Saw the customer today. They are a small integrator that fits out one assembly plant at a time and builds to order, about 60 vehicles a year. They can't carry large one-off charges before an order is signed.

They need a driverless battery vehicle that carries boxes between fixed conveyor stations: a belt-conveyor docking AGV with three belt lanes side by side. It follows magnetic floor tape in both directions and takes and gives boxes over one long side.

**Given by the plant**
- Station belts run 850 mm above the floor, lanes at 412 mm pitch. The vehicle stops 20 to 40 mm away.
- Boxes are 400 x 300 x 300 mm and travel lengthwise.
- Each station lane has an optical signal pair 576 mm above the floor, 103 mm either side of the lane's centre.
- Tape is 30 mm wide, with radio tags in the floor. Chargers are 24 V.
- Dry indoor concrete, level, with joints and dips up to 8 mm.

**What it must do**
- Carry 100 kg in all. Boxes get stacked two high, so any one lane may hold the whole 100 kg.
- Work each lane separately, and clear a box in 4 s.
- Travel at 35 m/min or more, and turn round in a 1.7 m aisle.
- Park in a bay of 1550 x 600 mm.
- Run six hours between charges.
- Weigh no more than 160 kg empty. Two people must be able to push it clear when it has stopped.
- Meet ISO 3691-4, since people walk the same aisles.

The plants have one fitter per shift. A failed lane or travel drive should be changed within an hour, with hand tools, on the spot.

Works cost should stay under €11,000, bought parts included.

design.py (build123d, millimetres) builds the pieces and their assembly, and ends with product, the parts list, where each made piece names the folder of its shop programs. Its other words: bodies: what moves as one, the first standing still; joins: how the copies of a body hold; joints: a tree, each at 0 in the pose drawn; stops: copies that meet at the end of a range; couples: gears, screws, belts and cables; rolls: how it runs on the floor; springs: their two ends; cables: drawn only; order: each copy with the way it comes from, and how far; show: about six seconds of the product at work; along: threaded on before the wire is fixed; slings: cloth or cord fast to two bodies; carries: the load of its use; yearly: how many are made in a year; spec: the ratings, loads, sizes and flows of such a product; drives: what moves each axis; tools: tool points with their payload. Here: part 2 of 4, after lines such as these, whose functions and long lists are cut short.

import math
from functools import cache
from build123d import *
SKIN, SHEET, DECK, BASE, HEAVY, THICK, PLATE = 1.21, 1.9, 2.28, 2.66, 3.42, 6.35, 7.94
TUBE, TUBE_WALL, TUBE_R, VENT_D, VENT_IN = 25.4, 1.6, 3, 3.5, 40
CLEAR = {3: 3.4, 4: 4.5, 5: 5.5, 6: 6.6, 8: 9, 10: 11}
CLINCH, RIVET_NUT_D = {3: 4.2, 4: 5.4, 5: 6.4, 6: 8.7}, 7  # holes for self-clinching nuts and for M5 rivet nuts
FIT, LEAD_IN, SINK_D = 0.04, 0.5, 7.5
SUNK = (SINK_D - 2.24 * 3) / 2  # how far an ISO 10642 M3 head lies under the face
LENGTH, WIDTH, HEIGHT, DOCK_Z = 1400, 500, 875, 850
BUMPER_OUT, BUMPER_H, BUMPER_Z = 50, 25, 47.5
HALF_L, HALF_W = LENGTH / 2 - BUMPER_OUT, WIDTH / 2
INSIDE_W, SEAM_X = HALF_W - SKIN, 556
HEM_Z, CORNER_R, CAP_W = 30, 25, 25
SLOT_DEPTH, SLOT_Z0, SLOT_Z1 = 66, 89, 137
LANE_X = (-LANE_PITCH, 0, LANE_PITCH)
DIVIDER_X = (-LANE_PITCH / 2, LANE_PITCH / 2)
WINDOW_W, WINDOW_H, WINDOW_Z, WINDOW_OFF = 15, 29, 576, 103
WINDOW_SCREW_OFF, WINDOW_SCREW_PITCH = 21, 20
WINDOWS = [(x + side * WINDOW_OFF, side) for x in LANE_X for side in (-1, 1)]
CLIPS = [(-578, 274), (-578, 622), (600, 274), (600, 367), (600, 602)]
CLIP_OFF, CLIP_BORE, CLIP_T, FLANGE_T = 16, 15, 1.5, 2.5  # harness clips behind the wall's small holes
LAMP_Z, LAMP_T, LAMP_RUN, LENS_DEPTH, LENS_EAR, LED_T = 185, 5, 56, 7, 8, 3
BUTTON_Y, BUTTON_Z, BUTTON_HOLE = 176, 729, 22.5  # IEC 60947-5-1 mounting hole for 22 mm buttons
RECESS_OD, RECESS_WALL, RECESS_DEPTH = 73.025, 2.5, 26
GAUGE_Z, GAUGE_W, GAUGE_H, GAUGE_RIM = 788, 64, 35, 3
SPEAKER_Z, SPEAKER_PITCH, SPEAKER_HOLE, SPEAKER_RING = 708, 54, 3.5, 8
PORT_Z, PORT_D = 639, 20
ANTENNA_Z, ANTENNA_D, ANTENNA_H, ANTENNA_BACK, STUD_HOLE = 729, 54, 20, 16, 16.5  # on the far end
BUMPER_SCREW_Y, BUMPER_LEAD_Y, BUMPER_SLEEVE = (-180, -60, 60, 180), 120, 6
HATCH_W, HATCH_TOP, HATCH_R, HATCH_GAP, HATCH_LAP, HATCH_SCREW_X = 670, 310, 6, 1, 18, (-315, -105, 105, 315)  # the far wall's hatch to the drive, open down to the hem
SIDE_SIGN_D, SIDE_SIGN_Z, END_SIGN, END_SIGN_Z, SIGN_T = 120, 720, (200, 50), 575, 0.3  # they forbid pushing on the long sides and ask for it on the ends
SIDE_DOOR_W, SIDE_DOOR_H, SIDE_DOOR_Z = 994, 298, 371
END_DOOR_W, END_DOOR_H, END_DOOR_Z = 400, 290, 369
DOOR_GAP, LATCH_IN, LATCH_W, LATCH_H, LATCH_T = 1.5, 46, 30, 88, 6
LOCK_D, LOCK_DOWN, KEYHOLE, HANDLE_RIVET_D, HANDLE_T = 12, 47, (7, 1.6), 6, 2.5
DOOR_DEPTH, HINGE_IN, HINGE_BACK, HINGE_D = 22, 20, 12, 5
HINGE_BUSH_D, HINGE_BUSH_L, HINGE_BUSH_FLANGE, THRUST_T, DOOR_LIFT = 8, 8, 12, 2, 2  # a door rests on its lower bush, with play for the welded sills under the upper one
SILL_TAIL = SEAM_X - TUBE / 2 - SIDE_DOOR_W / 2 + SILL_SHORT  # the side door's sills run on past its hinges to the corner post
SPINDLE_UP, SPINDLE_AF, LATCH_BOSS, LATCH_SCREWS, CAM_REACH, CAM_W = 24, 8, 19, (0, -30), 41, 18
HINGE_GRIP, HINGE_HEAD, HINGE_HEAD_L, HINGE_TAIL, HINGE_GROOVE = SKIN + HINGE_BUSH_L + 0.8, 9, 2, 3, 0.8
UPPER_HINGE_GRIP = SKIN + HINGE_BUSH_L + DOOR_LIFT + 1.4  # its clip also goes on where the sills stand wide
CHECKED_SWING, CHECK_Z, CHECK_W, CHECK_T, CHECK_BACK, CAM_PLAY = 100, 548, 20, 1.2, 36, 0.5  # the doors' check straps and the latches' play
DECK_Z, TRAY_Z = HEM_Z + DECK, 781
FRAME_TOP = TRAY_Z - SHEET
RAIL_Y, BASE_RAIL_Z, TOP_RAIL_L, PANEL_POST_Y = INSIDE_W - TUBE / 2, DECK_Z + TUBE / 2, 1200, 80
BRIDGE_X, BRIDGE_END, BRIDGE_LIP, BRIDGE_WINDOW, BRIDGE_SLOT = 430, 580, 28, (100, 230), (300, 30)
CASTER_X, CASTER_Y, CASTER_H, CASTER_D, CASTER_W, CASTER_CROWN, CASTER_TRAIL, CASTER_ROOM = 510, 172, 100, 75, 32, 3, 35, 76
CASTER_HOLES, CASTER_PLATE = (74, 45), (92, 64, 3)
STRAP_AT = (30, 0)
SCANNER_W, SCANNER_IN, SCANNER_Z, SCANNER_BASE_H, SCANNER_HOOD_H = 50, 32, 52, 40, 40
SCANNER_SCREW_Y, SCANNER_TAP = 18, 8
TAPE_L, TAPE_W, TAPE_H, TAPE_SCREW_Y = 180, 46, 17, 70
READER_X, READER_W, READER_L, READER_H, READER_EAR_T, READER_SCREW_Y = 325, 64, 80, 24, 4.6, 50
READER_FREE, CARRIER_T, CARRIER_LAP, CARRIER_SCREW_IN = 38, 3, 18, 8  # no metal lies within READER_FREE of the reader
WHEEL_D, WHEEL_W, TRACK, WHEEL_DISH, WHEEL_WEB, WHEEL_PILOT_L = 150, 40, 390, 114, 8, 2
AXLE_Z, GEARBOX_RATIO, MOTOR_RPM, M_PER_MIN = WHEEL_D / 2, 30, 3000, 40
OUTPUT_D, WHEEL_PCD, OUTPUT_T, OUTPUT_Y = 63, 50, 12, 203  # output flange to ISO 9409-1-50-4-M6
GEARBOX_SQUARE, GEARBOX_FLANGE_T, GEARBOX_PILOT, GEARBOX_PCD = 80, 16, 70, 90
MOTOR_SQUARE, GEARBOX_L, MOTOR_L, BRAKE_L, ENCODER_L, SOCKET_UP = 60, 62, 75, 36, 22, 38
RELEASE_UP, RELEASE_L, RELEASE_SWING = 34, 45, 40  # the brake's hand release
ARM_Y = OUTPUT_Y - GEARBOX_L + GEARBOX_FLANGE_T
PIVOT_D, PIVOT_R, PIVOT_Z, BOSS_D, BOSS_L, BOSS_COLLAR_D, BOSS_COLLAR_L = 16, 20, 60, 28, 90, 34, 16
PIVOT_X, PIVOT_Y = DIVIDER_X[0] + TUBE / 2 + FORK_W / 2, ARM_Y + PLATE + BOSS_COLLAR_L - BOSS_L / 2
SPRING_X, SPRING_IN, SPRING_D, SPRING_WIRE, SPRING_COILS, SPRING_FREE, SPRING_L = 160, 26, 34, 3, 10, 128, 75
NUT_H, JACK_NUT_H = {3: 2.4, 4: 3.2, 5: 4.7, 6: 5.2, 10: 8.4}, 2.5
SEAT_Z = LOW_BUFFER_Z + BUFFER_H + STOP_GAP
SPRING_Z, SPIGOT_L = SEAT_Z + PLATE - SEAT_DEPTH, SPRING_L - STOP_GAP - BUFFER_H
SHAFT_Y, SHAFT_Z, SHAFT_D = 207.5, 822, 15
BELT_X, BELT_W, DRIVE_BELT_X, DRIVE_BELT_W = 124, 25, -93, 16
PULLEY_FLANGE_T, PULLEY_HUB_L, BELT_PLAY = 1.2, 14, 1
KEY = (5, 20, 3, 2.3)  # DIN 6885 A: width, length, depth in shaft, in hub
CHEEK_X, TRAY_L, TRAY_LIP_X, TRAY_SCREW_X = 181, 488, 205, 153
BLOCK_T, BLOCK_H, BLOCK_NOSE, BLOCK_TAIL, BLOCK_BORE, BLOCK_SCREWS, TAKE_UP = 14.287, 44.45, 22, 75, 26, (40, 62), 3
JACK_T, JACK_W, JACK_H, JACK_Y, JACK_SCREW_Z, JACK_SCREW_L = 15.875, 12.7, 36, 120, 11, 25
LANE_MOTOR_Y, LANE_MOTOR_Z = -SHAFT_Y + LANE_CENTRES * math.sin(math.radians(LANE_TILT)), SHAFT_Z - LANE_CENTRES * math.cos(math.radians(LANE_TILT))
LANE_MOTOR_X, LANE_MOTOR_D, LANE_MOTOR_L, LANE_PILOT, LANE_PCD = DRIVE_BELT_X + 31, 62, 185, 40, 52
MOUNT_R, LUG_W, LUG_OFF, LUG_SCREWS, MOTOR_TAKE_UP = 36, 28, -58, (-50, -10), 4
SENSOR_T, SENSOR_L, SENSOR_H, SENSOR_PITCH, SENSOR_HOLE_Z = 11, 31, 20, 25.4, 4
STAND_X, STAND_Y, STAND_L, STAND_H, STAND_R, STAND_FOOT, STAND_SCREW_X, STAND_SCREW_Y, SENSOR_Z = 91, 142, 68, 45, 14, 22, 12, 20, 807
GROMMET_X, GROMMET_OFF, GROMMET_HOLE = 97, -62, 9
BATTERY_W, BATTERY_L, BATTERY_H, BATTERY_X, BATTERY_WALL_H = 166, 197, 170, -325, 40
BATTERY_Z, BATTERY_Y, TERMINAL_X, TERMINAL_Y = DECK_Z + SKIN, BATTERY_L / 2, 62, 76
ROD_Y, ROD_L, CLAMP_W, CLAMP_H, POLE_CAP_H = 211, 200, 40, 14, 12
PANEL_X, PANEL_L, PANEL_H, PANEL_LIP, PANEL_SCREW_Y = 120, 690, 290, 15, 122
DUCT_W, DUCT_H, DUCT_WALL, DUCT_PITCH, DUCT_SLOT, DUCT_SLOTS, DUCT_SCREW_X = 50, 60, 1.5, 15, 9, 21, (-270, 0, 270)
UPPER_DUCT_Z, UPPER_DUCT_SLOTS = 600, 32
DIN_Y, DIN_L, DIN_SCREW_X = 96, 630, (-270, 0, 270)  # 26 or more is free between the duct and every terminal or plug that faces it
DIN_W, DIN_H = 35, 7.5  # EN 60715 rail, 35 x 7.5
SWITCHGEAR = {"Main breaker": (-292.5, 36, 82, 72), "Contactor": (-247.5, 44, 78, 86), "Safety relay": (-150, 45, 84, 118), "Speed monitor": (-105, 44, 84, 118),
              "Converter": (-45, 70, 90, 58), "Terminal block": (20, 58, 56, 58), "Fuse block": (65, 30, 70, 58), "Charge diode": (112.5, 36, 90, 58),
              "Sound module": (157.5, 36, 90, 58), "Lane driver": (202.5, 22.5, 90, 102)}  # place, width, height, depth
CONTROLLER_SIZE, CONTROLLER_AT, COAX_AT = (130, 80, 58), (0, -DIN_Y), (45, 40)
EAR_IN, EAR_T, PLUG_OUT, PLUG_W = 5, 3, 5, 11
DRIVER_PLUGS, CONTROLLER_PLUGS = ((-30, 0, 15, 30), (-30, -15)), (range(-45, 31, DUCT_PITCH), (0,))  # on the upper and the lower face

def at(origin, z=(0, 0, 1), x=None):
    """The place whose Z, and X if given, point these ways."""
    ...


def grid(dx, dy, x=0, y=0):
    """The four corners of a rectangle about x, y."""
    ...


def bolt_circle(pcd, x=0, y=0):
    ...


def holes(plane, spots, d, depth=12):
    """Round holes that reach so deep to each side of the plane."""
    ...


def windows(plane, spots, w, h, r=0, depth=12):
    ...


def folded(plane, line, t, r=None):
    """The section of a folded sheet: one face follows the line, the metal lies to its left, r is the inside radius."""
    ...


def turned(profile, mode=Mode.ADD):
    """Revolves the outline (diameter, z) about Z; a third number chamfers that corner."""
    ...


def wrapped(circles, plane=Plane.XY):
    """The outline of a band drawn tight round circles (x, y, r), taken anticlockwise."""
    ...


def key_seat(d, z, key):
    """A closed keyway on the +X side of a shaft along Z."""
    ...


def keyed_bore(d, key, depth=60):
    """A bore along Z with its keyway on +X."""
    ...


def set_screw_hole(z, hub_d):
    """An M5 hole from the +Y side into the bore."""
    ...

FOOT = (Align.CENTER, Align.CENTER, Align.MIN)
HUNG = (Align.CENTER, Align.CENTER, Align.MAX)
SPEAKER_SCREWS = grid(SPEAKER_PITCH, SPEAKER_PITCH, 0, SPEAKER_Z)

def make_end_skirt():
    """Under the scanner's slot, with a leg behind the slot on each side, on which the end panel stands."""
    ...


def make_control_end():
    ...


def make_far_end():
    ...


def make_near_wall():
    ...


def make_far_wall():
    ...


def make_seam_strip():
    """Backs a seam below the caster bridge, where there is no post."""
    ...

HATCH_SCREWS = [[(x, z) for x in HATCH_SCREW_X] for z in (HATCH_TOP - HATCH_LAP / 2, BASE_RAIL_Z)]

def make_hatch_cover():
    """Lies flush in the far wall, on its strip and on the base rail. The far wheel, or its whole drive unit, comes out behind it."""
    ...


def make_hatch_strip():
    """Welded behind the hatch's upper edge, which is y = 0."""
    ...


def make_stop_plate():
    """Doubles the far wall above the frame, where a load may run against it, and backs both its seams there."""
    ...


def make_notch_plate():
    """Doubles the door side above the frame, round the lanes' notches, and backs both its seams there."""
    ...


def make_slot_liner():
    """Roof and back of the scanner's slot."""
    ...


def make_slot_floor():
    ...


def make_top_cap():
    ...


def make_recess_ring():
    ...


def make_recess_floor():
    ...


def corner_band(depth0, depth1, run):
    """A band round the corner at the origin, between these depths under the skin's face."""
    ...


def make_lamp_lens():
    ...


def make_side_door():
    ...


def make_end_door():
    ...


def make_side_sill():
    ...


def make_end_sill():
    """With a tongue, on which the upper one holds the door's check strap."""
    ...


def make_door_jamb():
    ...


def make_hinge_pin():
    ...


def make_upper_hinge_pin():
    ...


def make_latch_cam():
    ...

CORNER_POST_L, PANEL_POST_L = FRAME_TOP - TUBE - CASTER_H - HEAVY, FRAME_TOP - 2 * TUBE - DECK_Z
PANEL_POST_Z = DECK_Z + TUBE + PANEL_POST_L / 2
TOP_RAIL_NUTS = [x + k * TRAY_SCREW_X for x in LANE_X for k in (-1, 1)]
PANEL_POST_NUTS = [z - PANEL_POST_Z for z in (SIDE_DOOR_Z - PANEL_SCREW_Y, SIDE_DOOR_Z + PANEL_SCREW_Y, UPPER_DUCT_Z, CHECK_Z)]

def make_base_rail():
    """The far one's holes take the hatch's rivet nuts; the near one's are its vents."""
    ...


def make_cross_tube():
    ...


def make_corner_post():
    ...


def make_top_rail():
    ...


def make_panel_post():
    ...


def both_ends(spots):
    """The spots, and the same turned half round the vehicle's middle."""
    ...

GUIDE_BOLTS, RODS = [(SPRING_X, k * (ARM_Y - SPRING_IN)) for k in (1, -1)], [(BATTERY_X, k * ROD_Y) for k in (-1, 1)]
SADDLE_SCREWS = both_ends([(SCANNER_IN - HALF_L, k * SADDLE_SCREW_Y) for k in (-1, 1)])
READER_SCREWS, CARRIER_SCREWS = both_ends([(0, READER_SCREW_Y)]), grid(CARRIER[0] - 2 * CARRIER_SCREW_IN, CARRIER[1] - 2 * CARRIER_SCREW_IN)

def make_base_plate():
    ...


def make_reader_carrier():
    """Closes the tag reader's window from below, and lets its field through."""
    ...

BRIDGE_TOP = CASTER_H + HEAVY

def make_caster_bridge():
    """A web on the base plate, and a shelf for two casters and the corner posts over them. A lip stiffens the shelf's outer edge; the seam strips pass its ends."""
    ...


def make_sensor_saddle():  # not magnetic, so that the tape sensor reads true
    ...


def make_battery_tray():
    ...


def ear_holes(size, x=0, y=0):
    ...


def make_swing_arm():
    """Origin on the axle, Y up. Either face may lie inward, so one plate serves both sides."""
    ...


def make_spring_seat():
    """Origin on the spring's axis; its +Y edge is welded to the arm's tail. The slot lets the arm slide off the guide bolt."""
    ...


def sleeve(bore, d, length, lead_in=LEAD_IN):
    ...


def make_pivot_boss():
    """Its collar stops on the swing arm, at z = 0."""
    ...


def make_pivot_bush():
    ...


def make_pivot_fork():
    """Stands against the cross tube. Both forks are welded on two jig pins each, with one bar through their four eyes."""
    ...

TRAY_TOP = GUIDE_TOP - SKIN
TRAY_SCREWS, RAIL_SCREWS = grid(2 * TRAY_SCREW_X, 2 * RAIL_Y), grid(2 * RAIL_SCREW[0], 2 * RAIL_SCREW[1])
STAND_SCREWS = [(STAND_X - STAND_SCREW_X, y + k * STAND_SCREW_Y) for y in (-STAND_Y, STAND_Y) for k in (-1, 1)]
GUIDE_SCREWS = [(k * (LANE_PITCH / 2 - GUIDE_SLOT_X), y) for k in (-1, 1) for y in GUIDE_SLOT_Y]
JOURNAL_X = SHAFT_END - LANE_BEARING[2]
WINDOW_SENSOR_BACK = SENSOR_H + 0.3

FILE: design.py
def make_window_bracket():
    """Origin on the wall's inner face behind a window, Y inward, the screws toward +X."""
    with BuildPart() as p:
        extrude(folded(Plane.XY, [(SENSOR_T / 2, WINDOW_SENSOR_BACK + 2), (SENSOR_T / 2, 0), (WINDOW_SCREW_OFF + 6, 0)], SHEET), amount=18, both=True)
        holes(Plane.XZ, [(WINDOW_SCREW_OFF, k * WINDOW_SCREW_PITCH / 2) for k in (-1, 1)], CLINCH[3])
        holes(Plane.YZ, [(WINDOW_SENSOR_BACK - SENSOR_HOLE_Z, k * SENSOR_PITCH / 2) for k in (-1, 1)], CLINCH[3])
    return p.part


# ======== Bought: standard parts

KEY_AF = {3: 2.5, 4: 3, 5: 4, 6: 5, 8: 6}


def hex_socket(af, top, depth):
    with BuildSketch(Plane.XY.offset(top)) as s:
        RegularPolygon(af / 2, 6, major_radius=False)
    extrude(s.sketch, amount=-depth, mode=Mode.SUBTRACT)


def shank(d, length):
    return [(d, 0), (d, -length, 0.1 * d), (0, -length)]


@cache
def cap_screw(d, length):  # ISO 4762
    head = {3: 5.5, 4: 7, 5: 8.5, 6: 10, 8: 13}[d]
    with BuildPart() as p:
        turned([(0, d), (head, d, 0.1 * d), (head, 0), *shank(d, length)])
        hex_socket(KEY_AF[d], d, 0.55 * d)
    return p.part


@cache
def button_screw(d, length):  # ISO 7380
    head, high, af = {3: (5.7, 1.65, 2), 4: (7.6, 2.2, 2.5), 5: (9.5, 2.75, 3), 6: (10.5, 3.3, 4)}[d]
    with BuildPart() as p:
        turned([(0, high), (0.5 * head, high), (0.85 * head, 0.55 * high), (head, 0.15 * high), (head, 0), *shank(d, length)])
        hex_socket(af, high, 0.6 * high)
    return p.part


def countersunk_screw(d, length):  # ISO 10642
    with BuildPart() as p:
        turned([(0, 0), (2.24 * d, 0), (d, -0.62 * d), *shank(d, length)[1:]])
        hex_socket(2, 0, 0.4 * d)
    return p.part


def set_screw(d, length):  # ISO 4026
    with BuildPart() as p:
        turned([(0, 0), *shank(d, length)])
        hex_socket(d / 2, 0, 2.3)
    return p.part


def hexagon(af, height):
    with BuildSketch() as s:
        RegularPolygon(af / 2, 6, major_radius=False)
    extrude(s.sketch, amount=height)


def hex_bolt(d, length):  # ISO 4017
    with BuildPart() as p:
        hexagon(16, 6.4)
        turned([(0, 0), *shank(d, length)])
    return p.part


def nut(d, af, height, insert=0):
    with BuildPart() as p:
        hexagon(af, height)
        if insert:
            turned([(0, height), (af - 1, height), (af - 1, height + insert, 1), (0, height + insert)])
        Hole(d / 2)
    return p.part


@cache
def clinch_nut(d):
    """Its body stands on the sheet at z = 0."""
    body, high = {3: (6.3, 1.5), 4: (7.9, 2), 5: (8.7, 2), 6: (11, 4)}[d]
    with BuildPart() as p:
        turned([(d, -0.9), (CLINCH[d], -0.9), (CLINCH[d], 0), (body, 0), (body, high), (d, high)])
    return p.part


def rivet_nut():  # its flush rim and the collar that is upset behind the wall are left off
    with BuildPart() as p:
        turned([(5.6, 0), (RIVET_NUT_D, 0), (RIVET_NUT_D, -11, LEAD_IN), (5, -11), (5, -4), (5.6, -4)])
    return p.part


def wing_nut():  # DIN 315 M6
    with BuildPart() as p:
        Cone(6, 4.8, 7.8, align=FOOT)
        with BuildSketch(Plane.XZ):
            Polygon((4, 2.8), (11.5, 7), (15, 13.8), (10.2, 15.6), (4, 7.8), align=None)
            mirror(about=Plane.YZ)
        extrude(amount=1.2, both=True)
        Hole(3)
    return p.part


def ring(bore, d, length):
    with BuildPart() as p:
        Cylinder(d / 2, length, align=FOOT)
        Hole(bore / 2)
    return p.part


def rod(d, length):
    with BuildPart() as p:
        turned([(0, 0), *shank(d, length)])
    return p.part


def stud(d, length):
    """Clinched flush in a sheet whose far face is z = 0."""
    with BuildPart() as p:
        turned([(0, 0), (d, 0), (d, length, 0.1 * d), (0, length)])
    return p.part


def e_clip(groove, d, t):  # DIN 6799, open toward +X
    with BuildPart() as p:
        Cylinder(d / 2, t, align=FOOT)
        Hole(groove / 2)
        windows(Plane.XY, [(d / 2, 0)], d, 0.84 * groove)
    return p.part


def parallel_key(key):
    """As it lies in its seat: Z along the shaft, its underside on x = 0."""
    with BuildPart() as p:
        with BuildSketch(Plane.YZ):
            SlotOverall(key[1], key[0], rotation=90)
        extrude(amount=key[0])
    return p.part


def inner_ring(size):
    return sleeve(size[0], size[3], size[2], 0.4)


def outer_ring(size):
    bore, d, w, inner = size
    seal, lip = d + bore - inner, inner + 0.5
    with BuildPart() as p:
        turned([(seal, 0), (d, 0, 0.3), (d, w, 0.3), (seal, w), (seal, w - 0.3), (lip, w - 0.3), (lip, 0.3), (seal, 0.3)])
    return p.part


# ======== Bought: drive and running gear

def timing_pulley(size, belt_w):
    """The belt's middle is z = 0 and the hub points along Z."""
    teeth, d, flange, hub = size
    half = belt_w / 2 + BELT_PLAY
    end = half + PULLEY_FLANGE_T
    with BuildPart() as p:
        turned([(0, -end), (flange, -end), (flange, -half), (d, -half), (d, half), (flange, half), (flange, end), (hub, end), (hub, end + PULLEY_HUB_L, LEAD_IN), (0, end + PULLEY_HUB_L)])
        with BuildSketch():
            with PolarLocations(d / 2, teeth):
                Polygon((-1.25, -0.9), (0.1, -1.5), (0.1, 1.5), (-1.25, 0.9), align=None)
        extrude(amount=half, both=True, mode=Mode.SUBTRACT)
        keyed_bore(SHAFT_D, KEY)
        set_screw_hole(hub_middle(belt_w), hub)
    return p.part


def hub_middle(belt_w):
    return belt_w / 2 + BELT_PLAY + PULLEY_FLANGE_T + PULLEY_HUB_L / 2


def belt(centres, d, t, w):  # its teeth are left off
    """An endless belt from a pulley at the origin to one on +X."""
    with BuildPart() as p:
        with BuildSketch():
            with Locations((centres / 2, 0)):
                SlotCenterToCenter(centres, d + 2 * t)
                SlotCenterToCenter(centres, d, mode=Mode.SUBTRACT)
        extrude(amount=w / 2, both=True)
    return p.part


BRAKE_Z = -GEARBOX_FLANGE_T - MOTOR_L
MOTOR_LEAD_Z, RELEASE_Z = (BRAKE_Z + 15, BRAKE_Z - BRAKE_L - ENCODER_L / 2), BRAKE_Z - BRAKE_L / 2
OUTPUT_SHANK, OUTPUT_SHANK_L = 40, 24


def wheel_gearmotor():
    """Its flange's face is z = 0. The gearbox reaches into the wheel; motor, brake and encoder lie behind, with their two sockets toward -Y."""
    nose, encoder = OUTPUT_Y - OUTPUT_T - ARM_Y - 0.1, BRAKE_Z - BRAKE_L
    with BuildPart() as p:
        with BuildSketch():
            RectangleRounded(GEARBOX_SQUARE, GEARBOX_SQUARE, 6)
        extrude(amount=-GEARBOX_FLANGE_T)
        turned([(0, nose), (GEARBOX_PILOT - FIT, nose, 1), (GEARBOX_PILOT - FIT, 0), (58, 0), (58, encoder, 2), (50, encoder), (50, encoder - ENCODER_L, 3), (0, encoder - ENCODER_L)])
        with BuildSketch(Plane.XY.offset(-GEARBOX_FLANGE_T)) as s:
            Rectangle(MOTOR_SQUARE, MOTOR_SQUARE)
            chamfer(s.vertices(), 6)
        extrude(amount=-MOTOR_L)
        with BuildSketch(Plane.XZ):
            with Locations(*[(0, z) for z in MOTOR_LEAD_Z]):
                Circle(7)
        extrude(amount=SOCKET_UP)
        with BuildSketch(Plane.XZ):
            with Locations((0, RELEASE_Z)):
                Circle(9)
        extrude(amount=RELEASE_UP)
        holes(Plane.XZ.offset(RELEASE_UP), [(0, RELEASE_Z)], 8.1, 14)
        holes(Plane.XY, bolt_circle(GEARBOX_PCD), 6, GEARBOX_FLANGE_T)
        holes(Plane.XY.offset(nose), [(0, 0)], OUTPUT_SHANK + 0.1, OUTPUT_SHANK_L)
    return p.part


def output_flange():
    """The gearbox's planet carrier, which runs in its own bearings; the wheel's face is z = 0."""
    end = -OUTPUT_T - OUTPUT_SHANK_L
    with BuildPart() as p:
        turned([(0, 0), (OUTPUT_D - FIT, 0, LEAD_IN), (OUTPUT_D - FIT, -OUTPUT_T), (OUTPUT_SHANK, -OUTPUT_T), (OUTPUT_SHANK, end), (0, end)])
        holes(Plane.XY, bolt_circle(WHEEL_PCD), 6, OUTPUT_T - 1)
    return p.part


def release_lever():
    """Its cam lifts the brake and stays there; it stands on the brake's boss at z = 0."""
    with BuildPart() as p:
        extrude(wrapped([(0, 0, 8), (-RELEASE_L, 0, 5)], Plane.XY.offset(0.1)), amount=5)
        turned([(0, 1), (8, 1), (8, -13.9, LEAD_IN), (0, -13.9)])
    return p.part


def motor_output(d, length, key_z):
    with BuildPart() as p:
        turned([(0, -29.9), (d - FIT, -29.9), (d - FIT, length, LEAD_IN), (0, length)])
        key_seat(d, key_z, KEY)
    return p.part


def lane_gearmotor():
    r, back = LANE_MOTOR_D, -LANE_MOTOR_L
    with BuildPart() as p:
        turned([(0, 3), (LANE_PILOT, 3, LEAD_IN), (LANE_PILOT, 0), (r, 0, LEAD_IN), (r, -72), (r - 6, -72), (r - 6, -78), (r, -78), (r, back + 16), (r - 3, back + 16), (r - 3, back, 3), (0, back)])
        holes(Plane.XY, bolt_circle(LANE_PCD), 5, 10)
        holes(Plane.XY, [(0, 0)], SHAFT_D + 0.1, 30)
    return p.part


def drive_wheel():
    """Polyurethane cast on a dished hub, which is centred on the output flange and lies on it at z = 0."""
    z0 = TRACK / 2 - WHEEL_W / 2 - OUTPUT_Y
    z1 = z0 + WHEEL_W
    with BuildPart() as p:
        turned([(0, 0), (OUTPUT_D, 0), (OUTPUT_D, -WHEEL_PILOT_L, LEAD_IN), (WHEEL_DISH, -WHEEL_PILOT_L), (WHEEL_DISH, z0), (WHEEL_D, z0, 2), (WHEEL_D, z1, 2),
                (WHEEL_DISH, z1), (WHEEL_DISH, WHEEL_WEB), (0, WHEEL_WEB)])
        holes(Plane.XY, bolt_circle(WHEEL_PCD), CLEAR[6], WHEEL_WEB)
    return p.part


def caster_plate():
    w, d, t = CASTER_PLATE
    with BuildPart() as p:
        with BuildSketch():
            RectangleRounded(w, d, 8)
        extrude(amount=-t)
        turned([(0, 0), (54, 0), (54, -10, 2), (12, -10), (12, -16), (0, -16)])
        holes(Plane.XY, grid(*CASTER_HOLES), CLEAR[6])
    return p.part


def caster_fork():
    axle, gap = (-CASTER_TRAIL, CASTER_D / 2 - CASTER_H), CASTER_W / 2 + 0.2
    with BuildPart() as p:
        with BuildSketch(Plane.XZ):
            Polygon((-21, -13), (axle[0] - 11, axle[1]), (axle[0] + 9, axle[1] - 6), (21, -13), align=None)
            with Locations(axle):
                Circle(11)
        extrude(amount=gap + 3, both=True)
        Box(200, 2 * gap, 200, mode=Mode.SUBTRACT)
        turned([(12.1, -10.05), (56, -10.05, 2), (56, -16), (12.1, -16)])
        with BuildSketch(Plane.XZ):
            with Locations(axle):
                Circle(6)
        extrude(amount=gap + 6, both=True)
    return p.part


def caster_wheel():
    """The tread is crowned, so that it swivels on a narrow patch."""
    h, edge = CASTER_W / 2, CASTER_D / 2 - CASTER_CROWN
    with BuildPart() as p:
        turned([(12.1, -h), (26, -h), (26, 4 - h), (56, 4 - h), (56, -h), (2 * edge, -h), (2 * edge, h), (56, h), (56, h - 4), (26, h - 4), (26, h), (12.1, h)])
        with BuildSketch(Plane.XZ):
            with BuildLine():
                tread = ThreePointArc((edge, -h), (CASTER_D / 2, 0), (edge, h))
                Line(tread @ 1, tread @ 0)
            make_face()
        revolve(axis=Axis.Z)
    return p.part


# ======== Bought: sensors, controls and switchgear. Panel parts have the panel's face on z = 0 and their body below

def bumper():
    with BuildPart() as p:
        with BuildSketch(Plane.XZ) as s:
            Rectangle(BUMPER_OUT, BUMPER_H, align=(Align.MAX, Align.CENTER))
            fillet(s.vertices().group_by(Axis.X)[0], BUMPER_H / 2 - 2)
        extrude(amount=HALF_W, both=True)
        fillet([edge for end in p.faces().filter_by(Axis.Y) for edge in end.edges()], 2)
        holes(Plane.YZ, [(y, 0) for y in BUMPER_SCREW_Y], 5, 10)
        with Locations(at((0, BUMPER_LEAD_Y, 0), (1, 0, 0))):
            Cylinder(3.5, BUMPER_SLEEVE, align=FOOT)  # the lead's sleeve, which passes the wall
    return p.part


def scanner():
    with BuildPart() as p:
        with BuildSketch():
            RectangleRounded(SCANNER_W, SCANNER_W, 2)
        extrude(amount=SCANNER_BASE_H)
        holes(Plane.XY, both_ends([(0, SCANNER_SCREW_Y)]), 3, SCANNER_TAP)
    return p.part


def scanner_hood():
    w = SCANNER_W - 4
    with BuildPart() as p:
        with BuildSketch():
            RectangleRounded(w, w, 4)
        extrude(amount=4)
        turned([(0, 4), (w - 2, 4), (w - 2, 14), (w - 8, SCANNER_HOOD_H, 2), (0, SCANNER_HOOD_H)])
    return p.part


def tape_sensor():
    with BuildPart() as p:
        Box(TAPE_W, TAPE_L, TAPE_H, align=HUNG)
        chamfer(p.edges().filter_by(Axis.X), 2)
        holes(Plane.XY, both_ends([(0, TAPE_SCREW_Y)]), 4, 8)
    return p.part


def tag_reader():
    with BuildPart() as p:
        with BuildSketch():
            RectangleRounded(READER_W, READER_L, 5)
        extrude(amount=READER_H)
        with BuildSketch():
            RectangleRounded(24, 2 * READER_SCREW_Y + 14, 5)
        extrude(amount=READER_EAR_T)
        holes(Plane.XY, READER_SCREWS, CLEAR[4])
    return p.part


def static_strap():
    with BuildPart() as p:
        extrude(folded(Plane.XZ, [(10, 0), (-12, 0), (-40, 4 - HEM_Z), (-60, 2.2 - HEM_Z)], 2, 6), amount=10, both=True)
        holes(Plane.XY, [(0, 0)], CLEAR[5])
    return p.part


DOOR_LIP_Z, POST_FACE_Y = SIDE_DOOR_Z + SIDE_DOOR_H / 2 - DOOR_GAP - SKIN, PANEL_POST_Y - TUBE / 2


def check_strap():
    """From the panel post to the side door's top lip; its slack hangs as a square loop."""
    door_y, turn = HINGE_BACK - HALF_W, math.radians(CHECKED_SWING)
    arm = DIVIDER_X[0] + SIDE_DOOR_W / 2 - DOOR_GAP - HINGE_IN
    taut = math.hypot(arm * (1 - math.cos(turn)), POST_FACE_Y - door_y + arm * math.sin(turn))
    low = (CHECK_Z + DOOR_LIP_Z + POST_FACE_Y - door_y - taut) / 2 - 8
    post_y, knee = POST_FACE_Y - CHECK_T, CHECK_Z - 16
    line = [(post_y, CHECK_Z + 10), (post_y, knee), (-75, knee), (-75, low), (door_y + 24, low), (door_y + 24, DOOR_LIP_Z), (door_y - 7, DOOR_LIP_Z)]
    with BuildPart() as p:
        extrude(folded(Plane.YZ, line, CHECK_T, 6), amount=CHECK_W / 2, both=True)
        holes(Plane.XZ.offset(-post_y), [(0, CHECK_Z)], CLEAR[5], 3)
        holes(Plane.XY.offset(DOOR_LIP_Z), [(0, door_y)], CLEAR[5], 3)
    return p.part


END_LIP_Y, END_SILL_Y = DOOR_GAP + SKIN - END_DOOR_H / 2, DOOR_GAP - THRUST_T - DOOR_LIFT - END_DOOR_H / 2


def end_check_strap():
    """In the end door's frame, from the upper sill's tongue to the door's top lip; its slack hangs as a square loop."""
    arm, turn = END_DOOR_W / 2 - DOOR_GAP - HINGE_IN, math.radians(CHECKED_SWING)
    taut, gap = math.hypot(arm * (1 - math.cos(turn)), CHECK_BACK - HINGE_BACK + arm * math.sin(turn)), CHECK_BACK - HINGE_BACK
    low = (END_LIP_Y + END_SILL_Y + taut) / 2 - gap + 8
    back, front, under = CHECK_BACK + gap / 2, HINGE_BACK + gap / 2, END_SILL_Y + CHECK_T
    line = [(under, CHECK_BACK - 7), (under, back), (low, back), (low, front), (END_LIP_Y, front), (END_LIP_Y, HINGE_BACK - 7)]
    with BuildPart() as p:
        extrude(folded(Plane.YZ, line, CHECK_T, 5), amount=CHECK_W / 2, both=True)
        holes(Plane.XZ.offset(-END_LIP_Y), [(0, HINGE_BACK), (0, CHECK_BACK)], CLEAR[5], 6)
    return p.part


def hinge_bush():
    """Its flange stands on the sill at z = 0."""
    d, end = HINGE_BUSH_D + 0.03, THRUST_T - HINGE_BUSH_L
    with BuildPart() as p:
        turned([(HINGE_D, end, 0.3), (d, end, 0.3), (d, 0), (HINGE_BUSH_FLANGE, 0), (HINGE_BUSH_FLANGE, THRUST_T), (HINGE_D, THRUST_T, 0.3)])
    return p.part


def photo_sensor():
    """Its side on x = 0, the lens on top."""
    with BuildPart() as p:
        Box(SENSOR_T, SENSOR_L, SENSOR_H, align=(Align.MAX, Align.CENTER, Align.MIN))
        chamfer(p.edges().filter_by(Axis.X).group_by(Axis.Z)[-1], 2)
        windows(Plane.XY.offset(SENSOR_H), [(-SENSOR_T / 2, 0)], 7, 20, 2, 0.5)
        holes(Plane.YZ, [(k * SENSOR_PITCH / 2, SENSOR_HOLE_Z) for k in (-1, 1)], 3.2)
    return p.part


def grommet():
    hole = GROMMET_HOLE
    with BuildPart() as p:
        turned([(4.5, 1.2), (hole + 3, 1.2, 0.6), (hole + 3, 0), (hole, 0), (hole, -SHEET), (hole + 1.4, -SHEET), (hole - 1, -SHEET - 2), (4.5, -SHEET - 2)])
    return p.part


def harness_clip():
    r = CLIP_BORE / 2 + CLIP_T
    with BuildPart() as p:
        with BuildSketch():
            with Locations((-CLIP_OFF, r)):
                Circle(r)
            Polygon((-CLIP_OFF, 0), (5, 0), (5, FLANGE_T), (-CLIP_OFF, FLANGE_T), align=None)
            with Locations((-CLIP_OFF, r)):
                Circle(CLIP_BORE / 2, mode=Mode.SUBTRACT)
        extrude(amount=5, both=True)
        holes(Plane.XZ, [(0, 0)], CLEAR[3])
    return p.part


def led_strip():
    with BuildPart() as p:
        extrude(corner_band(LENS_DEPTH, LENS_DEPTH + LED_T, LAMP_RUN), amount=LAMP_T / 2, both=True)
    return p.part


BUTTON_BACK, PORT_BACK = 45, 26


def stop_button():
    with BuildPart() as p:
        turned([(0, 31), (22, 31), (24, 32), (34, 31), (40, 27), (40, 16), (26, 14), (26, 10), (30, 10, 1), (30, 0), (22, 0), (22, -14), (20, -14), (20, -BUTTON_BACK), (0, -BUTTON_BACK)])
    return p.part


def start_button():
    with BuildPart() as p:
        turned([(0, 1.6), (18, 1.6), (18, 2), (27, 2, 1), (27, 0), (22, 0), (22, -14), (20, -14), (20, -BUTTON_BACK), (0, -BUTTON_BACK)])
    return p.part


def charging_socket():
    """Plus, minus and pilot are sleeves sunk in its insert."""
    with BuildPart() as p:
        turned([(0, 0), (10, 0, 0.5), (10, -9), (12.5, -9), (12.5, 1.5), (PORT_D, 1.5, 0.5), (PORT_D, 0), (16, 0), (16, -12), (14, -12), (14, -PORT_BACK), (0, -PORT_BACK)])
        with PolarLocations(2.6, 3, 90):
            Hole(1.1, 9)
    return p.part


def antenna():
    """A plastic dome on a threaded stud, through which its lead comes in; the wall is its ground plane."""
    with BuildPart() as p:
        turned([(0, ANTENNA_H), (ANTENNA_D - 6, ANTENNA_H), (ANTENNA_D, 0), (16, 0), (16, -ANTENNA_BACK, 1), (0, -ANTENNA_BACK)])
        fillet(p.edges().group_by(Axis.Z)[-1], 6)
    return p.part


def side_sign():
    """Its adhesive back is z = 0."""
    with BuildPart() as p:
        Cylinder(SIDE_SIGN_D / 2, SIGN_T, align=FOOT)
    return p.part


def end_sign():
    """Its adhesive back is z = 0."""
    with BuildPart() as p:
        with BuildSketch():
            RectangleRounded(*END_SIGN, 5)
        extrude(amount=SIGN_T)
    return p.part


GAUGE_DEPTH, GAUGE_WINDOW, GAUGE_GLASS = 22, (42, 15), (44, 17, 1.2)


def battery_gauge():
    w, h = GAUGE_W - 2 * GAUGE_RIM, GAUGE_H - 2 * GAUGE_RIM
    with BuildPart() as p:
        Box(GAUGE_W, GAUGE_H, 2.5, align=FOOT)
        chamfer(p.edges().group_by(Axis.Z)[-1], 1.2)
        Box(w, h, GAUGE_DEPTH, align=HUNG)
        with BuildSketch(Plane.XZ):
            Polygon((-w / 2, -SKIN - 6), (w / 2, -SKIN - 6), (w / 2 + 0.7, -SKIN), (-w / 2 - 0.7, -SKIN), align=None)
        extrude(amount=5, both=True)
        windows(Plane.XY.offset(2.5), [(0, 0)], *GAUGE_WINDOW, depth=1.5)
        with Locations((0, 0, 1)):
            Box(*GAUGE_GLASS, align=FOOT, mode=Mode.SUBTRACT)
    return p.part


def gauge_display():
    with BuildPart() as p:
        Box(*GAUGE_GLASS, align=FOOT)
    return p.part


def speaker():
    with BuildPart() as p:
        with BuildSketch():
            RectangleRounded(SPEAKER_PITCH + 12, SPEAKER_PITCH + 12, 6)
        extrude(amount=-FLANGE_T)
        turned([(0, 0), (60, 0), (60, -4), (38, -16), (38, -28, 1), (0, -28)])
        Cone(28, 8, 10, align=FOOT, rotation=(180, 0, 0), mode=Mode.SUBTRACT)
        holes(Plane.XY, grid(SPEAKER_PITCH, SPEAKER_PITCH), CLEAR[3])
    return p.part


CAM_Z = DOOR_DEPTH + SHEET + CAM_PLAY


def latch_case():
    """In a door's frame, origin on the spindle."""
    with BuildPart() as p:
        with BuildSketch():
            with Locations((0, SPINDLE_UP)):
                SlotOverall(LATCH_H, LATCH_W, rotation=90)
        extrude(amount=-LATCH_T)
        fillet(p.edges().group_by(Axis.Z)[0], 2.5)
        Cylinder(LATCH_BOSS / 2, CAM_Z - 0.15, align=FOOT)
        holes(Plane.XY, [(0, 0)], 12.1, 30)
        holes(Plane.XY, [(0, SPINDLE_UP - up) for up in LATCH_SCREWS], 4, 5.4)
    return p.part


def latch_handle():
    face = Plane.XY.offset(-LATCH_T - 0.1 - HANDLE_T)
    with BuildPart() as p:
        with BuildSketch(Plane.XY.offset(-LATCH_T - 0.1)):
            with Locations((0, SPINDLE_UP)):
                SlotOverall(LATCH_H - 16, LATCH_W - 12, rotation=90)
        extrude(amount=-HANDLE_T)
        fillet(p.edges().group_by(Axis.Z)[0], 1)
        holes(face, [(0, 0)], HANDLE_RIVET_D, 0.4)
        holes(face, [(0, LOCK_DOWN)], LOCK_D, 0.4)
        windows(face, [(0, LOCK_DOWN)], *KEYHOLE, depth=1.8)
        turned([(0, -LATCH_T - 1), (12, -LATCH_T - 1), (12, CAM_Z), (0, CAM_Z)])
        with Locations((0, 0, CAM_Z)):
            Box(SPINDLE_AF, SPINDLE_AF, HEAVY - 0.2, align=FOOT)
        holes(Plane.XY.offset(CAM_Z + HEAVY), [(0, 0)], 5)
    return p.part


def battery():
    with BuildPart() as p:
        Box(BATTERY_W, BATTERY_L, BATTERY_H, align=FOOT)
        fillet(p.edges().filter_by(Axis.Z), 5)
        windows(Plane.XY.offset(BATTERY_H), [(TERMINAL_X + 10, k * (TERMINAL_Y + 10)) for k in (-1, 1)], 56, 56, 4, 12)
        with Locations(*[(TERMINAL_X, k * TERMINAL_Y, BATTERY_H - 12) for k in (-1, 1)]):
            Cylinder(8, 8, align=FOOT)
        holes(Plane.XY.offset(BATTERY_H - 4), [(TERMINAL_X, k * TERMINAL_Y) for k in (-1, 1)], 6, 11)
    return p.part


def pole_cap():
    """A cable's lug on its captive M6 bolt, under an insulating boot."""
    with BuildPart() as p:
        turned([(0, POLE_CAP_H), (22, POLE_CAP_H, 2), (22, 0), *shank(6, 9)])
    return p.part


def din_rail():
    half = [(12.5, 1), (12.5, DIN_H), (DIN_W / 2, DIN_H)]
    with BuildPart() as p:
        extrude(folded(Plane.YZ, half[::-1] + [(-y, z) for y, z in half], 1, 0.5), amount=DIN_L / 2, both=True)
        holes(Plane.XY, [(x, 0) for x in DIN_SCREW_X], CLEAR[4])
    return p.part


def rail_device(name):
    """A housing that clips over the rail's edges, with a step for its terminals."""
    _, w, h, depth = SWITCHGEAR[name]
    edge = DIN_W / 2
    half = [(edge, DIN_H), (edge, DIN_H - 1), (edge - 0.6, DIN_H - 1), (edge + 0.6, 3), (h / 2, 3), (h / 2, depth - 4), (h / 2 - 14, depth - 4), (h / 2 - 14, depth)]
    with BuildPart() as p:
        with BuildSketch(Plane.YZ):
            Polygon(*half, *[(-y, z) for y, z in half[::-1]], align=None)
        extrude(amount=w / 2, both=True)
        holes(Plane.XY.offset(depth - 4), grid(w / 2, h - 14), 5, 3)
        if name == "Main breaker":
            with Locations((0, 6, depth)):
                Box(w - 8, 8, 10, align=FOOT)
    return p.part


def cased_unit(size, plugs):
    """A ribbed case on a foot plate with two ears, and its keyed plugs, which stand above the plate's lip."""
    w, h, depth = size
    with BuildPart() as p:
        Box(w, h, EAR_T, align=FOOT)
        Box(w - 4 * EAR_IN, h, depth, align=FOOT)
        windows(Plane.XY.offset(depth), [(0, 8 * k) for k in range(-3, 4)], w, 4, depth=4)
        holes(Plane.XY, ear_holes(size), CLEAR[4])
        for side, places in zip((1, -1), plugs):
            with BuildSketch(Plane.XZ.offset(-side * h / 2)) as s:
                with Locations(*[(x, PANEL_LIP) for x in places]):
                    Rectangle(PLUG_W, depth - 3 - PANEL_LIP, align=(Align.CENTER, Align.MIN))
                chamfer(s.vertices().group_by(Axis.Y)[-1], 2)
            extrude(amount=-side * PLUG_OUT)
    return p.part


def guidance_controller():
    """With the SMA socket of its radio beside the upper plugs."""
    with BuildPart() as p:
        add(cased_unit(CONTROLLER_SIZE, CONTROLLER_PLUGS))
        with Locations(at((COAX_AT[0], CONTROLLER_SIZE[1] / 2, COAX_AT[1]), (0, 1, 0))):
            Cylinder(6.35 / 2, PLUG_OUT, align=FOOT)
    return p.part


def duct_length(count):
    return (2 * count + 1) * DUCT_PITCH + 6

def cable_duct(count, screws, d):
    """With count slots to each side of its middle."""
    length = duct_length(count)
    with BuildPart() as p:
        Box(length, DUCT_W, DUCT_H, align=FOOT)
        windows(Plane.YZ, [(0, DUCT_H / 2 + DUCT_WALL)], DUCT_W - 2 * DUCT_WALL, DUCT_H, depth=length)
        windows(Plane.XZ, [(k * DUCT_PITCH, DUCT_H / 2 + 8) for k in range(-count, count + 1)], DUCT_SLOT, DUCT_H, depth=DUCT_W)
        windows(Plane.YZ, [(k * DUCT_W / 2, DUCT_H - 2.5) for k in (-1, 1)], 1.2, 2, depth=length)
        holes(Plane.XY, screws, d)
    return p.part


def duct_lid(count):
    """Its lips snap into the grooves of the duct's walls; the duct's top is z = 0."""
    edge = DUCT_W / 2
    half = [(edge + 1.2, DUCT_WALL), (edge + 1.2, -3), (edge + 0.3, -3), (edge - 0.5, -1.5), (edge, -1.5), (edge, 0)]
    with BuildPart() as p:
        with BuildSketch(Plane.YZ):
            Polygon(*half, *[(-y, z) for y, z in half[::-1]], align=None)
        extrude(amount=duct_length(count) / 2, both=True)
    return p.part


# ======== Places

HALF_TURN, X, Y, Z = Rot(0, 0, 180), Vector(1, 0, 0), Vector(0, 1, 0), Vector(0, 0, 1)
SIDES = (-1, 1)
ENDS = [Pos(-HALF_L), HALF_TURN * Pos(-HALF_L)]
CORNERS = [end * corner for end in ENDS for corner in (Pos(0, -HALF_W, LAMP_Z), at((0, HALF_W, LAMP_Z), Z, -Y))]
DOORS = [(at((0, -HALF_W, SIDE_DOOR_Z), Y, X), SIDE_DOOR_W, SIDE_DOOR_H), (at((-HALF_L, 0, END_DOOR_Z), X, -Y), END_DOOR_W, END_DOOR_H)]
LATCHES = [place * Pos(w / 2 - LATCH_IN, -SPINDLE_UP) for place, w, _ in DOORS]
SILLS = [[place * Pos(0, h / 2 - DOOR_GAP + THRUST_T), place * HALF_TURN * Pos(0, h / 2 - DOOR_GAP + THRUST_T + DOOR_LIFT)] for place, _, h in DOORS]
HINGES = [place * at((DOOR_GAP + HINGE_IN - w / 2, y, HINGE_BACK), -Y, X) for place, w, h in DOORS for y in (h / 2 - DOOR_GAP - SKIN, DOOR_GAP - DOOR_LIFT - HINGE_BUSH_L - h / 2)]
HINGE_BUSHES = [place * at((k * (DOOR_GAP + HINGE_IN - w / 2), 0, HINGE_BACK), -Y, X) for pair, (_, w, _) in zip(SILLS, DOORS) for place, k in zip(pair, (1, -1))]
FAR_WALL = at((0, HALF_W, 0), -Y, X)
HATCH_SEATS = [[FAR_WALL * Pos(x, z) for x, z in row] for row in HATCH_SCREWS]
HANDS = (1, -1)  # the left and the right drive unit; they are mirror images, built from the same pieces
DRIVES = [at((0, 0, AXLE_Z), Y * k, X * k) for k in HANDS]
PIVOTS = [at((PIVOT_X, k * PIVOT_Y, PIVOT_Z), Y * k, -Z) for k in HANDS]
RELEASES = [drive * at((0, -RELEASE_UP, ARM_Y + RELEASE_Z), -Y, X) for drive in DRIVES]
CASTERS = [Pos(x, y, CASTER_H) for x, y in grid(2 * CASTER_X, 2 * CASTER_Y)]
LANES = [Pos(x) for x in LANE_X]
PANEL = at((PANEL_X, POST_FACE_Y - SHEET, SIDE_DOOR_Z), -Y, X)
UPPER_DUCT = at((0, POST_FACE_Y, UPPER_DUCT_Z), -Y, X)
WINDOW_PLACES = [Pos(x, -INSIDE_W, WINDOW_Z) * Rot(0, 180 * (side > 0), 0) for x, side in WINDOWS]
WINDOW_SENSORS = [place * at((SENSOR_T / 2, WINDOW_SENSOR_BACK, 0), -Y, X) for place in WINDOW_PLACES]
LANE_SENSORS = [lane * Pos(STAND_X, k * STAND_Y, SENSOR_Z) for lane in LANES for k in SIDES]
BELT_WAY = Vector(0, LANE_MOTOR_Y + SHAFT_Y, LANE_MOTOR_Z - SHAFT_Z).normalized()


def on_end(y, z, depth=0):
    """A panel part's place on an end wall."""
    return at((depth, y, z), -X, -Y)


def on_shaft(x, side, way=1):
    """Along a lane's drive shaft (side -1) or idler shaft (side 1), with the key on top."""
    return at((x, side * SHAFT_Y, SHAFT_Z), X * way, Z)


def on_lane_motor(x, way=1):
    return at((x, LANE_MOTOR_Y, LANE_MOTOR_Z), X * way, Z)


def on_cheek(side, y, way):
    """On a tray's cheek at the shafts' height, Z into the cheek and X along the lane."""
    return at((side * CHEEK_X, y, SHAFT_Z), X * side, Y * way)


def key_on(d):
    return Pos(d / 2 - KEY[2])


def set_screw_on(d, z):
    return at((0, (d - FIT) / 2 + 6, z), Y)


PULLEYS = [lane * on_shaft(k * BELT_X, side, -1) for lane in LANES for side in SIDES for k in SIDES]
SMALL_PULLEYS = [lane * place for lane in LANES for place in (on_shaft(DRIVE_BELT_X, -1), on_lane_motor(DRIVE_BELT_X))]
BLOCKS = [[lane * on_cheek(k, side * SHAFT_Y, -side) for lane in LANES for k in SIDES] for side in SIDES]
LANE_BEARINGS = [place * Pos(0, 0, JOURNAL_X - CHEEK_X) for row in BLOCKS for place in row]
TENSIONERS = [lane * on_cheek(k, JACK_Y, 1) for lane in LANES for k in SIDES]
BELT_RAILS = [lane * Rot(0, 0, 180 * (k < 0)) * Pos(BELT_X, 0, TRAY_Z) for lane in LANES for k in SIDES]
STOPS = [Pos(x, y) for x, y in GUIDE_BOLTS]
SPRING_TOP = SPRING_Z + SPRING_L
DOWN = Rot(180, 0, 0)
MOTOR_MOUNTS = [lane * at((LANE_MOTOR_X, LANE_MOTOR_Y, LANE_MOTOR_Z), X, -BELT_WAY) for lane in LANES]
LUG_BOLTS = [mount * Pos(x, LUG_OFF) for mount in MOTOR_MOUNTS for x in LUG_SCREWS]
TRAY_NUTS = [Pos(x, y, FRAME_TOP) * DOWN for x, y in RAIL_SCREWS + STAND_SCREWS] + [Pos(x, y, TRAY_TOP - SHEET) * DOWN for x, y in GUIDE_SCREWS]
TRAY_NUTS += [on_cheek(k, SHAFT_Y - y, 1) * Pos(0, 0, SHEET) for k in SIDES for y in BLOCK_SCREWS]
BRACKET_NUTS = [at((WINDOW_SCREW_OFF, SHEET, k * WINDOW_SCREW_PITCH / 2), Y) for k in SIDES]
BRACKET_NUTS += [at((SENSOR_T / 2 + SHEET, WINDOW_SENSOR_BACK - SENSOR_HOLE_Z, k * SENSOR_PITCH / 2), X) for k in SIDES]
POST_NUTS = [at((x, POST_FACE_Y, PANEL_POST_Z + z), -Y) for x in DIVIDER_X for z in PANEL_POST_NUTS][:-1]
CHECK_STUDS = [Pos(DIVIDER_X[0], HINGE_BACK - HALF_W, DOOR_LIP_Z) * DOWN, DOORS[1][0] * at((0, END_LIP_Y, HINGE_BACK), Y), DOORS[1][0] * at((0, END_SILL_Y, CHECK_BACK), Y)]
READER = Pos(READER_X, 0, HEM_Z)
POLE_X, POLE_Z = BATTERY_X + TERMINAL_X, BATTERY_Z + BATTERY_H - 4
POLES = [Pos(POLE_X, i * BATTERY_Y + j * TERMINAL_Y, POLE_Z) for i in SIDES for j in SIDES]
CLAMP_TOP = BATTERY_Z + BATTERY_H + SHEET

if __name__ == "__main__":
    def each(piece, places):
        return [place * piece for place in places]

    assembly = Compound(children=[
        Pos(0, 0, HEM_Z) * make_base_plate(),  # Base plate-1
        *each(make_caster_bridge(), [turn * Pos(BRIDGE_X) for turn in (HALF_TURN, Pos())]),  # Caster bridge
        *each(make_base_rail(), [at((0, k * RAIL_Y, BASE_RAIL_Z), X, Y) for k in SIDES]),  # Base rail
        *each(make_cross_tube(), [at((x, 0, BASE_RAIL_Z), Y, -Z) for x in DIVIDER_X]),  # Cross tube
        *each(make_cross_tube(), [at((x, 0, FRAME_TOP - TUBE / 2), Y, Z) for x in DIVIDER_X]),  # Cross tube
        *each(make_corner_post(), [at((x, y, BRIDGE_TOP + CORNER_POST_L / 2), Z, Y * y) for x, y in grid(2 * SEAM_X, 2 * RAIL_Y)]),  # Corner post
        *each(make_panel_post(), [at((x, PANEL_POST_Y, PANEL_POST_Z), Z, -Y) for x in DIVIDER_X]),  # Panel post
        *each(make_top_rail(), [at((0, k * RAIL_Y, FRAME_TOP - TUBE / 2), X, Z) for k in SIDES]),  # Top rail
        *each(rivet_nut(), [Pos(x, k * RAIL_Y, FRAME_TOP) for k in SIDES for x in TOP_RAIL_NUTS] + POST_NUTS + [seat * Pos(0, 0, SKIN) * DOWN for seat in HATCH_SEATS[1]]),  # Rivet nut
        *each(clinch_nut(5), [Pos(x, y, DECK_Z) for x, y in SADDLE_SCREWS + [STRAP_AT]]),  # Base nut
        *each(clinch_nut(4), [READER * Pos(x, y, DECK) for x, y in CARRIER_SCREWS]),  # Carrier nut
        *each(clinch_nut(6), [caster * Pos(x, y, HEAVY) for caster in CASTERS for x, y in grid(*CASTER_HOLES)]),  # Caster nut
        *each(make_pivot_fork(), [Pos(PIVOT_X, k * PIVOT_Y, DECK_Z) for k in HANDS]),  # Pivot fork
        Pos(BATTERY_X, 0, DECK_Z) * make_battery_tray(),  # Battery tray-1
        ENDS[0] * make_control_end(),  # Control end-1
        ENDS[1] * make_far_end(),  # Far end-1
        *each(make_end_skirt(), ENDS),  # End skirt
        *each(make_seam_strip(), [at((x, y + SKIN * (y < 0), HEM_Z), -Y, X) for x, y in grid(2 * SEAM_X, 2 * INSIDE_W)]),  # Seam strip
        at((0, -INSIDE_W, 0), -Y, X) * make_near_wall(),  # Near wall-1
        FAR_WALL * make_far_wall(),  # Far wall-1
        FAR_WALL * Pos(0, HATCH_TOP, SKIN) * make_hatch_strip(),  # Hatch strip-1
        *each(clinch_nut(5), [seat * Pos(0, 0, 2 * SKIN) for seat in HATCH_SEATS[0]]),  # Hatch nut
        FAR_WALL * make_hatch_cover(),  # Hatch cover-1
        *each(button_screw(5, 12), [seat * DOWN for row in HATCH_SEATS for seat in row]),  # Hatch screw
        at((0, INSIDE_W, HEIGHT), -Y, X) * make_stop_plate(),  # Stop plate-1
        at((0, SKIN - INSIDE_W, HEIGHT), -Y, X) * make_notch_plate(),  # Notch plate-1
        *each(make_slot_liner(), ENDS),  # Slot liner
        *each(make_slot_floor(), [end * Pos(0, 0, SLOT_Z0) for end in ENDS]),  # Slot floor
        *each(make_top_cap(), [end * Pos(0, 0, HEIGHT) for end in ENDS]),  # Top cap
        *each(make_recess_ring(), [end * on_end(BUTTON_Y, BUTTON_Z, RECESS_DEPTH) for end in ENDS]),  # Recess ring
        *each(make_recess_floor(), [end * on_end(BUTTON_Y, BUTTON_Z, RECESS_DEPTH + SHEET) for end in ENDS]),  # Recess floor
        *each(make_side_sill(), [Pos(-SILL_TAIL / 2) * place for place in SILLS[0]]),  # Side sill
        *each(make_end_sill(), SILLS[1]),  # End sill
        *each(make_door_jamb(), [place * Pos(w / 2) for place, w, _ in DOORS]),  # Door jamb

        DOORS[0][0] * make_side_door(),  # Side door-1
        DOORS[1][0] * make_end_door(),  # End door-1
        *each(make_hinge_pin(), HINGES[::2]),  # Hinge pin
        *each(make_upper_hinge_pin(), HINGES[1::2]),  # Upper hinge pin
        *each(e_clip(4, 9, 0.7), [hinge * Pos(0, 0, -grip - 0.75) * Rot(0, 0, 90) for hinge, grip in zip(HINGES, len(DOORS) * (HINGE_GRIP, UPPER_HINGE_GRIP))]),  # Hinge clip
        *each(hinge_bush(), HINGE_BUSHES),  # Hinge bush
        *each(latch_case(), LATCHES),  # Latch case
        *each(latch_handle(), LATCHES),  # Latch handle
        *each(make_latch_cam(), [latch * Pos(0, 0, CAM_Z) for latch in LATCHES]),  # Latch cam
        *each(button_screw(5, 10), [latch * Pos(0, 0, CAM_Z + HEAVY) for latch in LATCHES]),  # Cam screw
        *each(button_screw(4, 6), [latch * Pos(0, SPINDLE_UP - up, SKIN) for latch in LATCHES for up in LATCH_SCREWS]),  # Latch screw
        Pos(DIVIDER_X[0]) * check_strap(),  # Check strap-1
        DOORS[1][0] * end_check_strap(),  # End check strap-1
        *each(stud(5, 10), [place * Pos(0, 0, -t) for place, t in zip(CHECK_STUDS, (SKIN, SKIN, SHEET))]),  # Check strap stud
        *each(ring(5.3, 10, 1), [place * Pos(0, 0, CHECK_T) for place in CHECK_STUDS]),  # Check strap washer
        *each(nut(5, 8, NUT_H[5], 1.5), [place * Pos(0, 0, CHECK_T + 1) for place in CHECK_STUDS]),  # Check strap nut
        POST_NUTS[3] * Pos(0, 0, CHECK_T) * button_screw(5, 12),  # Check strap screw-1

        *each(bumper(), [end * Pos(0, 0, BUMPER_Z) for end in ENDS]),  # Bumper
        *each(button_screw(5, 10), [end * at((SKIN, y, BUMPER_Z), X) for end in ENDS for y in BUMPER_SCREW_Y]),  # Bumper screw
        *each(make_sensor_saddle(), [end * Pos(SCANNER_IN) for end in ENDS]),  # Sensor saddle
        *each(scanner(), [end * Pos(SCANNER_IN, 0, SCANNER_Z) for end in ENDS]),  # Scanner
        *each(scanner_hood(), [end * Pos(SCANNER_IN, 0, SCANNER_Z + SCANNER_BASE_H) for end in ENDS]),  # Scanner hood
        *each(countersunk_screw(3, 8), [end * Pos(SCANNER_IN, k * SCANNER_SCREW_Y, SCANNER_Z - BASE + SUNK) * DOWN for end in ENDS for k in SIDES]),  # Scanner screw
        *each(tape_sensor(), [end * Pos(SCANNER_IN, 0, SCANNER_Z - BASE) for end in ENDS]),  # Tape sensor
        *each(button_screw(4, 8), [end * Pos(SCANNER_IN, k * TAPE_SCREW_Y, SCANNER_Z) for end in ENDS for k in SIDES]),  # Tape sensor screw
        *each(button_screw(5, 8), [Pos(x, y, HEM_Z - BASE) * DOWN for x, y in SADDLE_SCREWS]),  # Saddle screw
        READER * make_reader_carrier(),  # Reader carrier-1
        *each(button_screw(4, 8), [READER * Pos(x, y, -CARRIER_T) * DOWN for x, y in CARRIER_SCREWS]),  # Carrier screw
        READER * tag_reader(),  # Tag reader-1
        *each(button_screw(4, 16), [READER * Pos(x, y, -CARRIER_T) * DOWN for x, y in READER_SCREWS]),  # Reader screw
        *each(nut(4, 7, NUT_H[4], 1.8), [READER * Pos(x, y, READER_EAR_T) for x, y in READER_SCREWS]),  # Reader nut
        Pos(*STRAP_AT, HEM_Z) * static_strap(),  # Static strap-1
        Pos(*STRAP_AT, HEM_Z - 2) * DOWN * button_screw(5, 8),  # Strap screw-1
        *each(make_lamp_lens(), CORNERS),  # Lamp lens
        *each(led_strip(), CORNERS),  # Lamp
        *each(stop_button(), [end * on_end(BUTTON_Y, BUTTON_Z, RECESS_DEPTH) for end in ENDS]),  # Stop button
        *each(start_button(), [end * on_end(-BUTTON_Y, BUTTON_Z) for end in ENDS]),  # Start button
        *each(nut(22, 27, 4), [end * at((depth, y, BUTTON_Z), X) for end in ENDS for depth, y in ((RECESS_DEPTH + SHEET, BUTTON_Y), (SKIN, -BUTTON_Y))]),  # Button nut
        ENDS[0] * on_end(0, PORT_Z) * charging_socket(),  # Charging socket-1
        ENDS[1] * on_end(0, ANTENNA_Z) * antenna(),  # Antenna-1
        *each(side_sign(), [at((0, k * HALF_W, SIDE_SIGN_Z), Y * k) for k in SIDES]),  # Side sign
        *each(end_sign(), [end * on_end(0, END_SIGN_Z) for end in ENDS]),  # End sign
        *each(nut(16, 19, 3), [end * at((SKIN, 0, z), X) for end, z in zip(ENDS, (PORT_Z, ANTENNA_Z))]),  # Socket nut
        ENDS[0] * on_end(0, GAUGE_Z) * battery_gauge(),  # Battery gauge-1
        ENDS[0] * on_end(0, GAUGE_Z, -1) * gauge_display(),  # Gauge display-1
        ENDS[0] * on_end(0, SPEAKER_Z, SKIN) * speaker(),  # Speaker-1
        *each(button_screw(3, 8), [ENDS[0] * on_end(y, z) for y, z in SPEAKER_SCREWS]),  # Speaker screw
        *each(nut(3, 5.5, NUT_H[3], 1.6), [ENDS[0] * at((SKIN + FLANGE_T, y, z), X) for y, z in SPEAKER_SCREWS]),  # Speaker nut
        *each(make_window_bracket(), WINDOW_PLACES),  # Window bracket
        *each(clinch_nut(3), [place * seat for place in WINDOW_PLACES for seat in BRACKET_NUTS]),  # Bracket nut
        *each(photo_sensor(), WINDOW_SENSORS[::2]),  # Docking emitter
        *each(photo_sensor(), WINDOW_SENSORS[1::2]),  # Docking receiver
        *each(cap_screw(3, 16), [place * at((-SENSOR_T, k * SENSOR_PITCH / 2, SENSOR_HOLE_Z), -X) for place in WINDOW_SENSORS + LANE_SENSORS for k in SIDES]),  # Sensor screw
        *each(button_screw(3, 5), [place * at((WINDOW_SCREW_OFF, -SKIN, k * WINDOW_SCREW_PITCH / 2), -Y) for place in WINDOW_PLACES for k in SIDES]),  # Window screw
        *each(harness_clip(), [Pos(x, -INSIDE_W, z) for x, z in CLIPS]),  # Harness clip
        *each(button_screw(3, 8), [at((x, -HALF_W, z), -Y) for x, z in CLIPS]),  # Clip screw
        *each(nut(3, 5.5, NUT_H[3], 1.6), [at((x, FLANGE_T - INSIDE_W, z), Y) for x, z in CLIPS]),  # Clip nut

        *each(caster_plate(), CASTERS),  # Caster plate
        *each(caster_fork(), CASTERS),  # Caster fork
        *each(caster_wheel(), [caster * at((-CASTER_TRAIL, 0, CASTER_D / 2 - CASTER_H), Y) for caster in CASTERS]),  # Caster wheel
        *each(button_screw(6, 12), [caster * Pos(x, y, -CASTER_PLATE[2]) * DOWN for caster in CASTERS for x, y in grid(*CASTER_HOLES)]),  # Caster screw

        *each(make_swing_arm(), [at((0, k * (ARM_Y + PLATE / 2) + PLATE / 2, AXLE_Z), -Y, X) for k in HANDS]),  # Swing arm
        *each(make_spring_seat(), [stop * at((0, 0, SEAT_Z), Z, X * k) for stop, k in zip(STOPS, HANDS)]),  # Spring seat
        *each(make_pivot_boss(), [pivot * Pos(0, 0, ARM_Y + PLATE - PIVOT_Y) * DOWN for pivot in PIVOTS]),  # Pivot boss
        *each(make_pivot_bush(), [pivot * at((0, 0, k * BOSS_L / 2), Z * k) for pivot in PIVOTS for k in SIDES]),  # Pivot bush
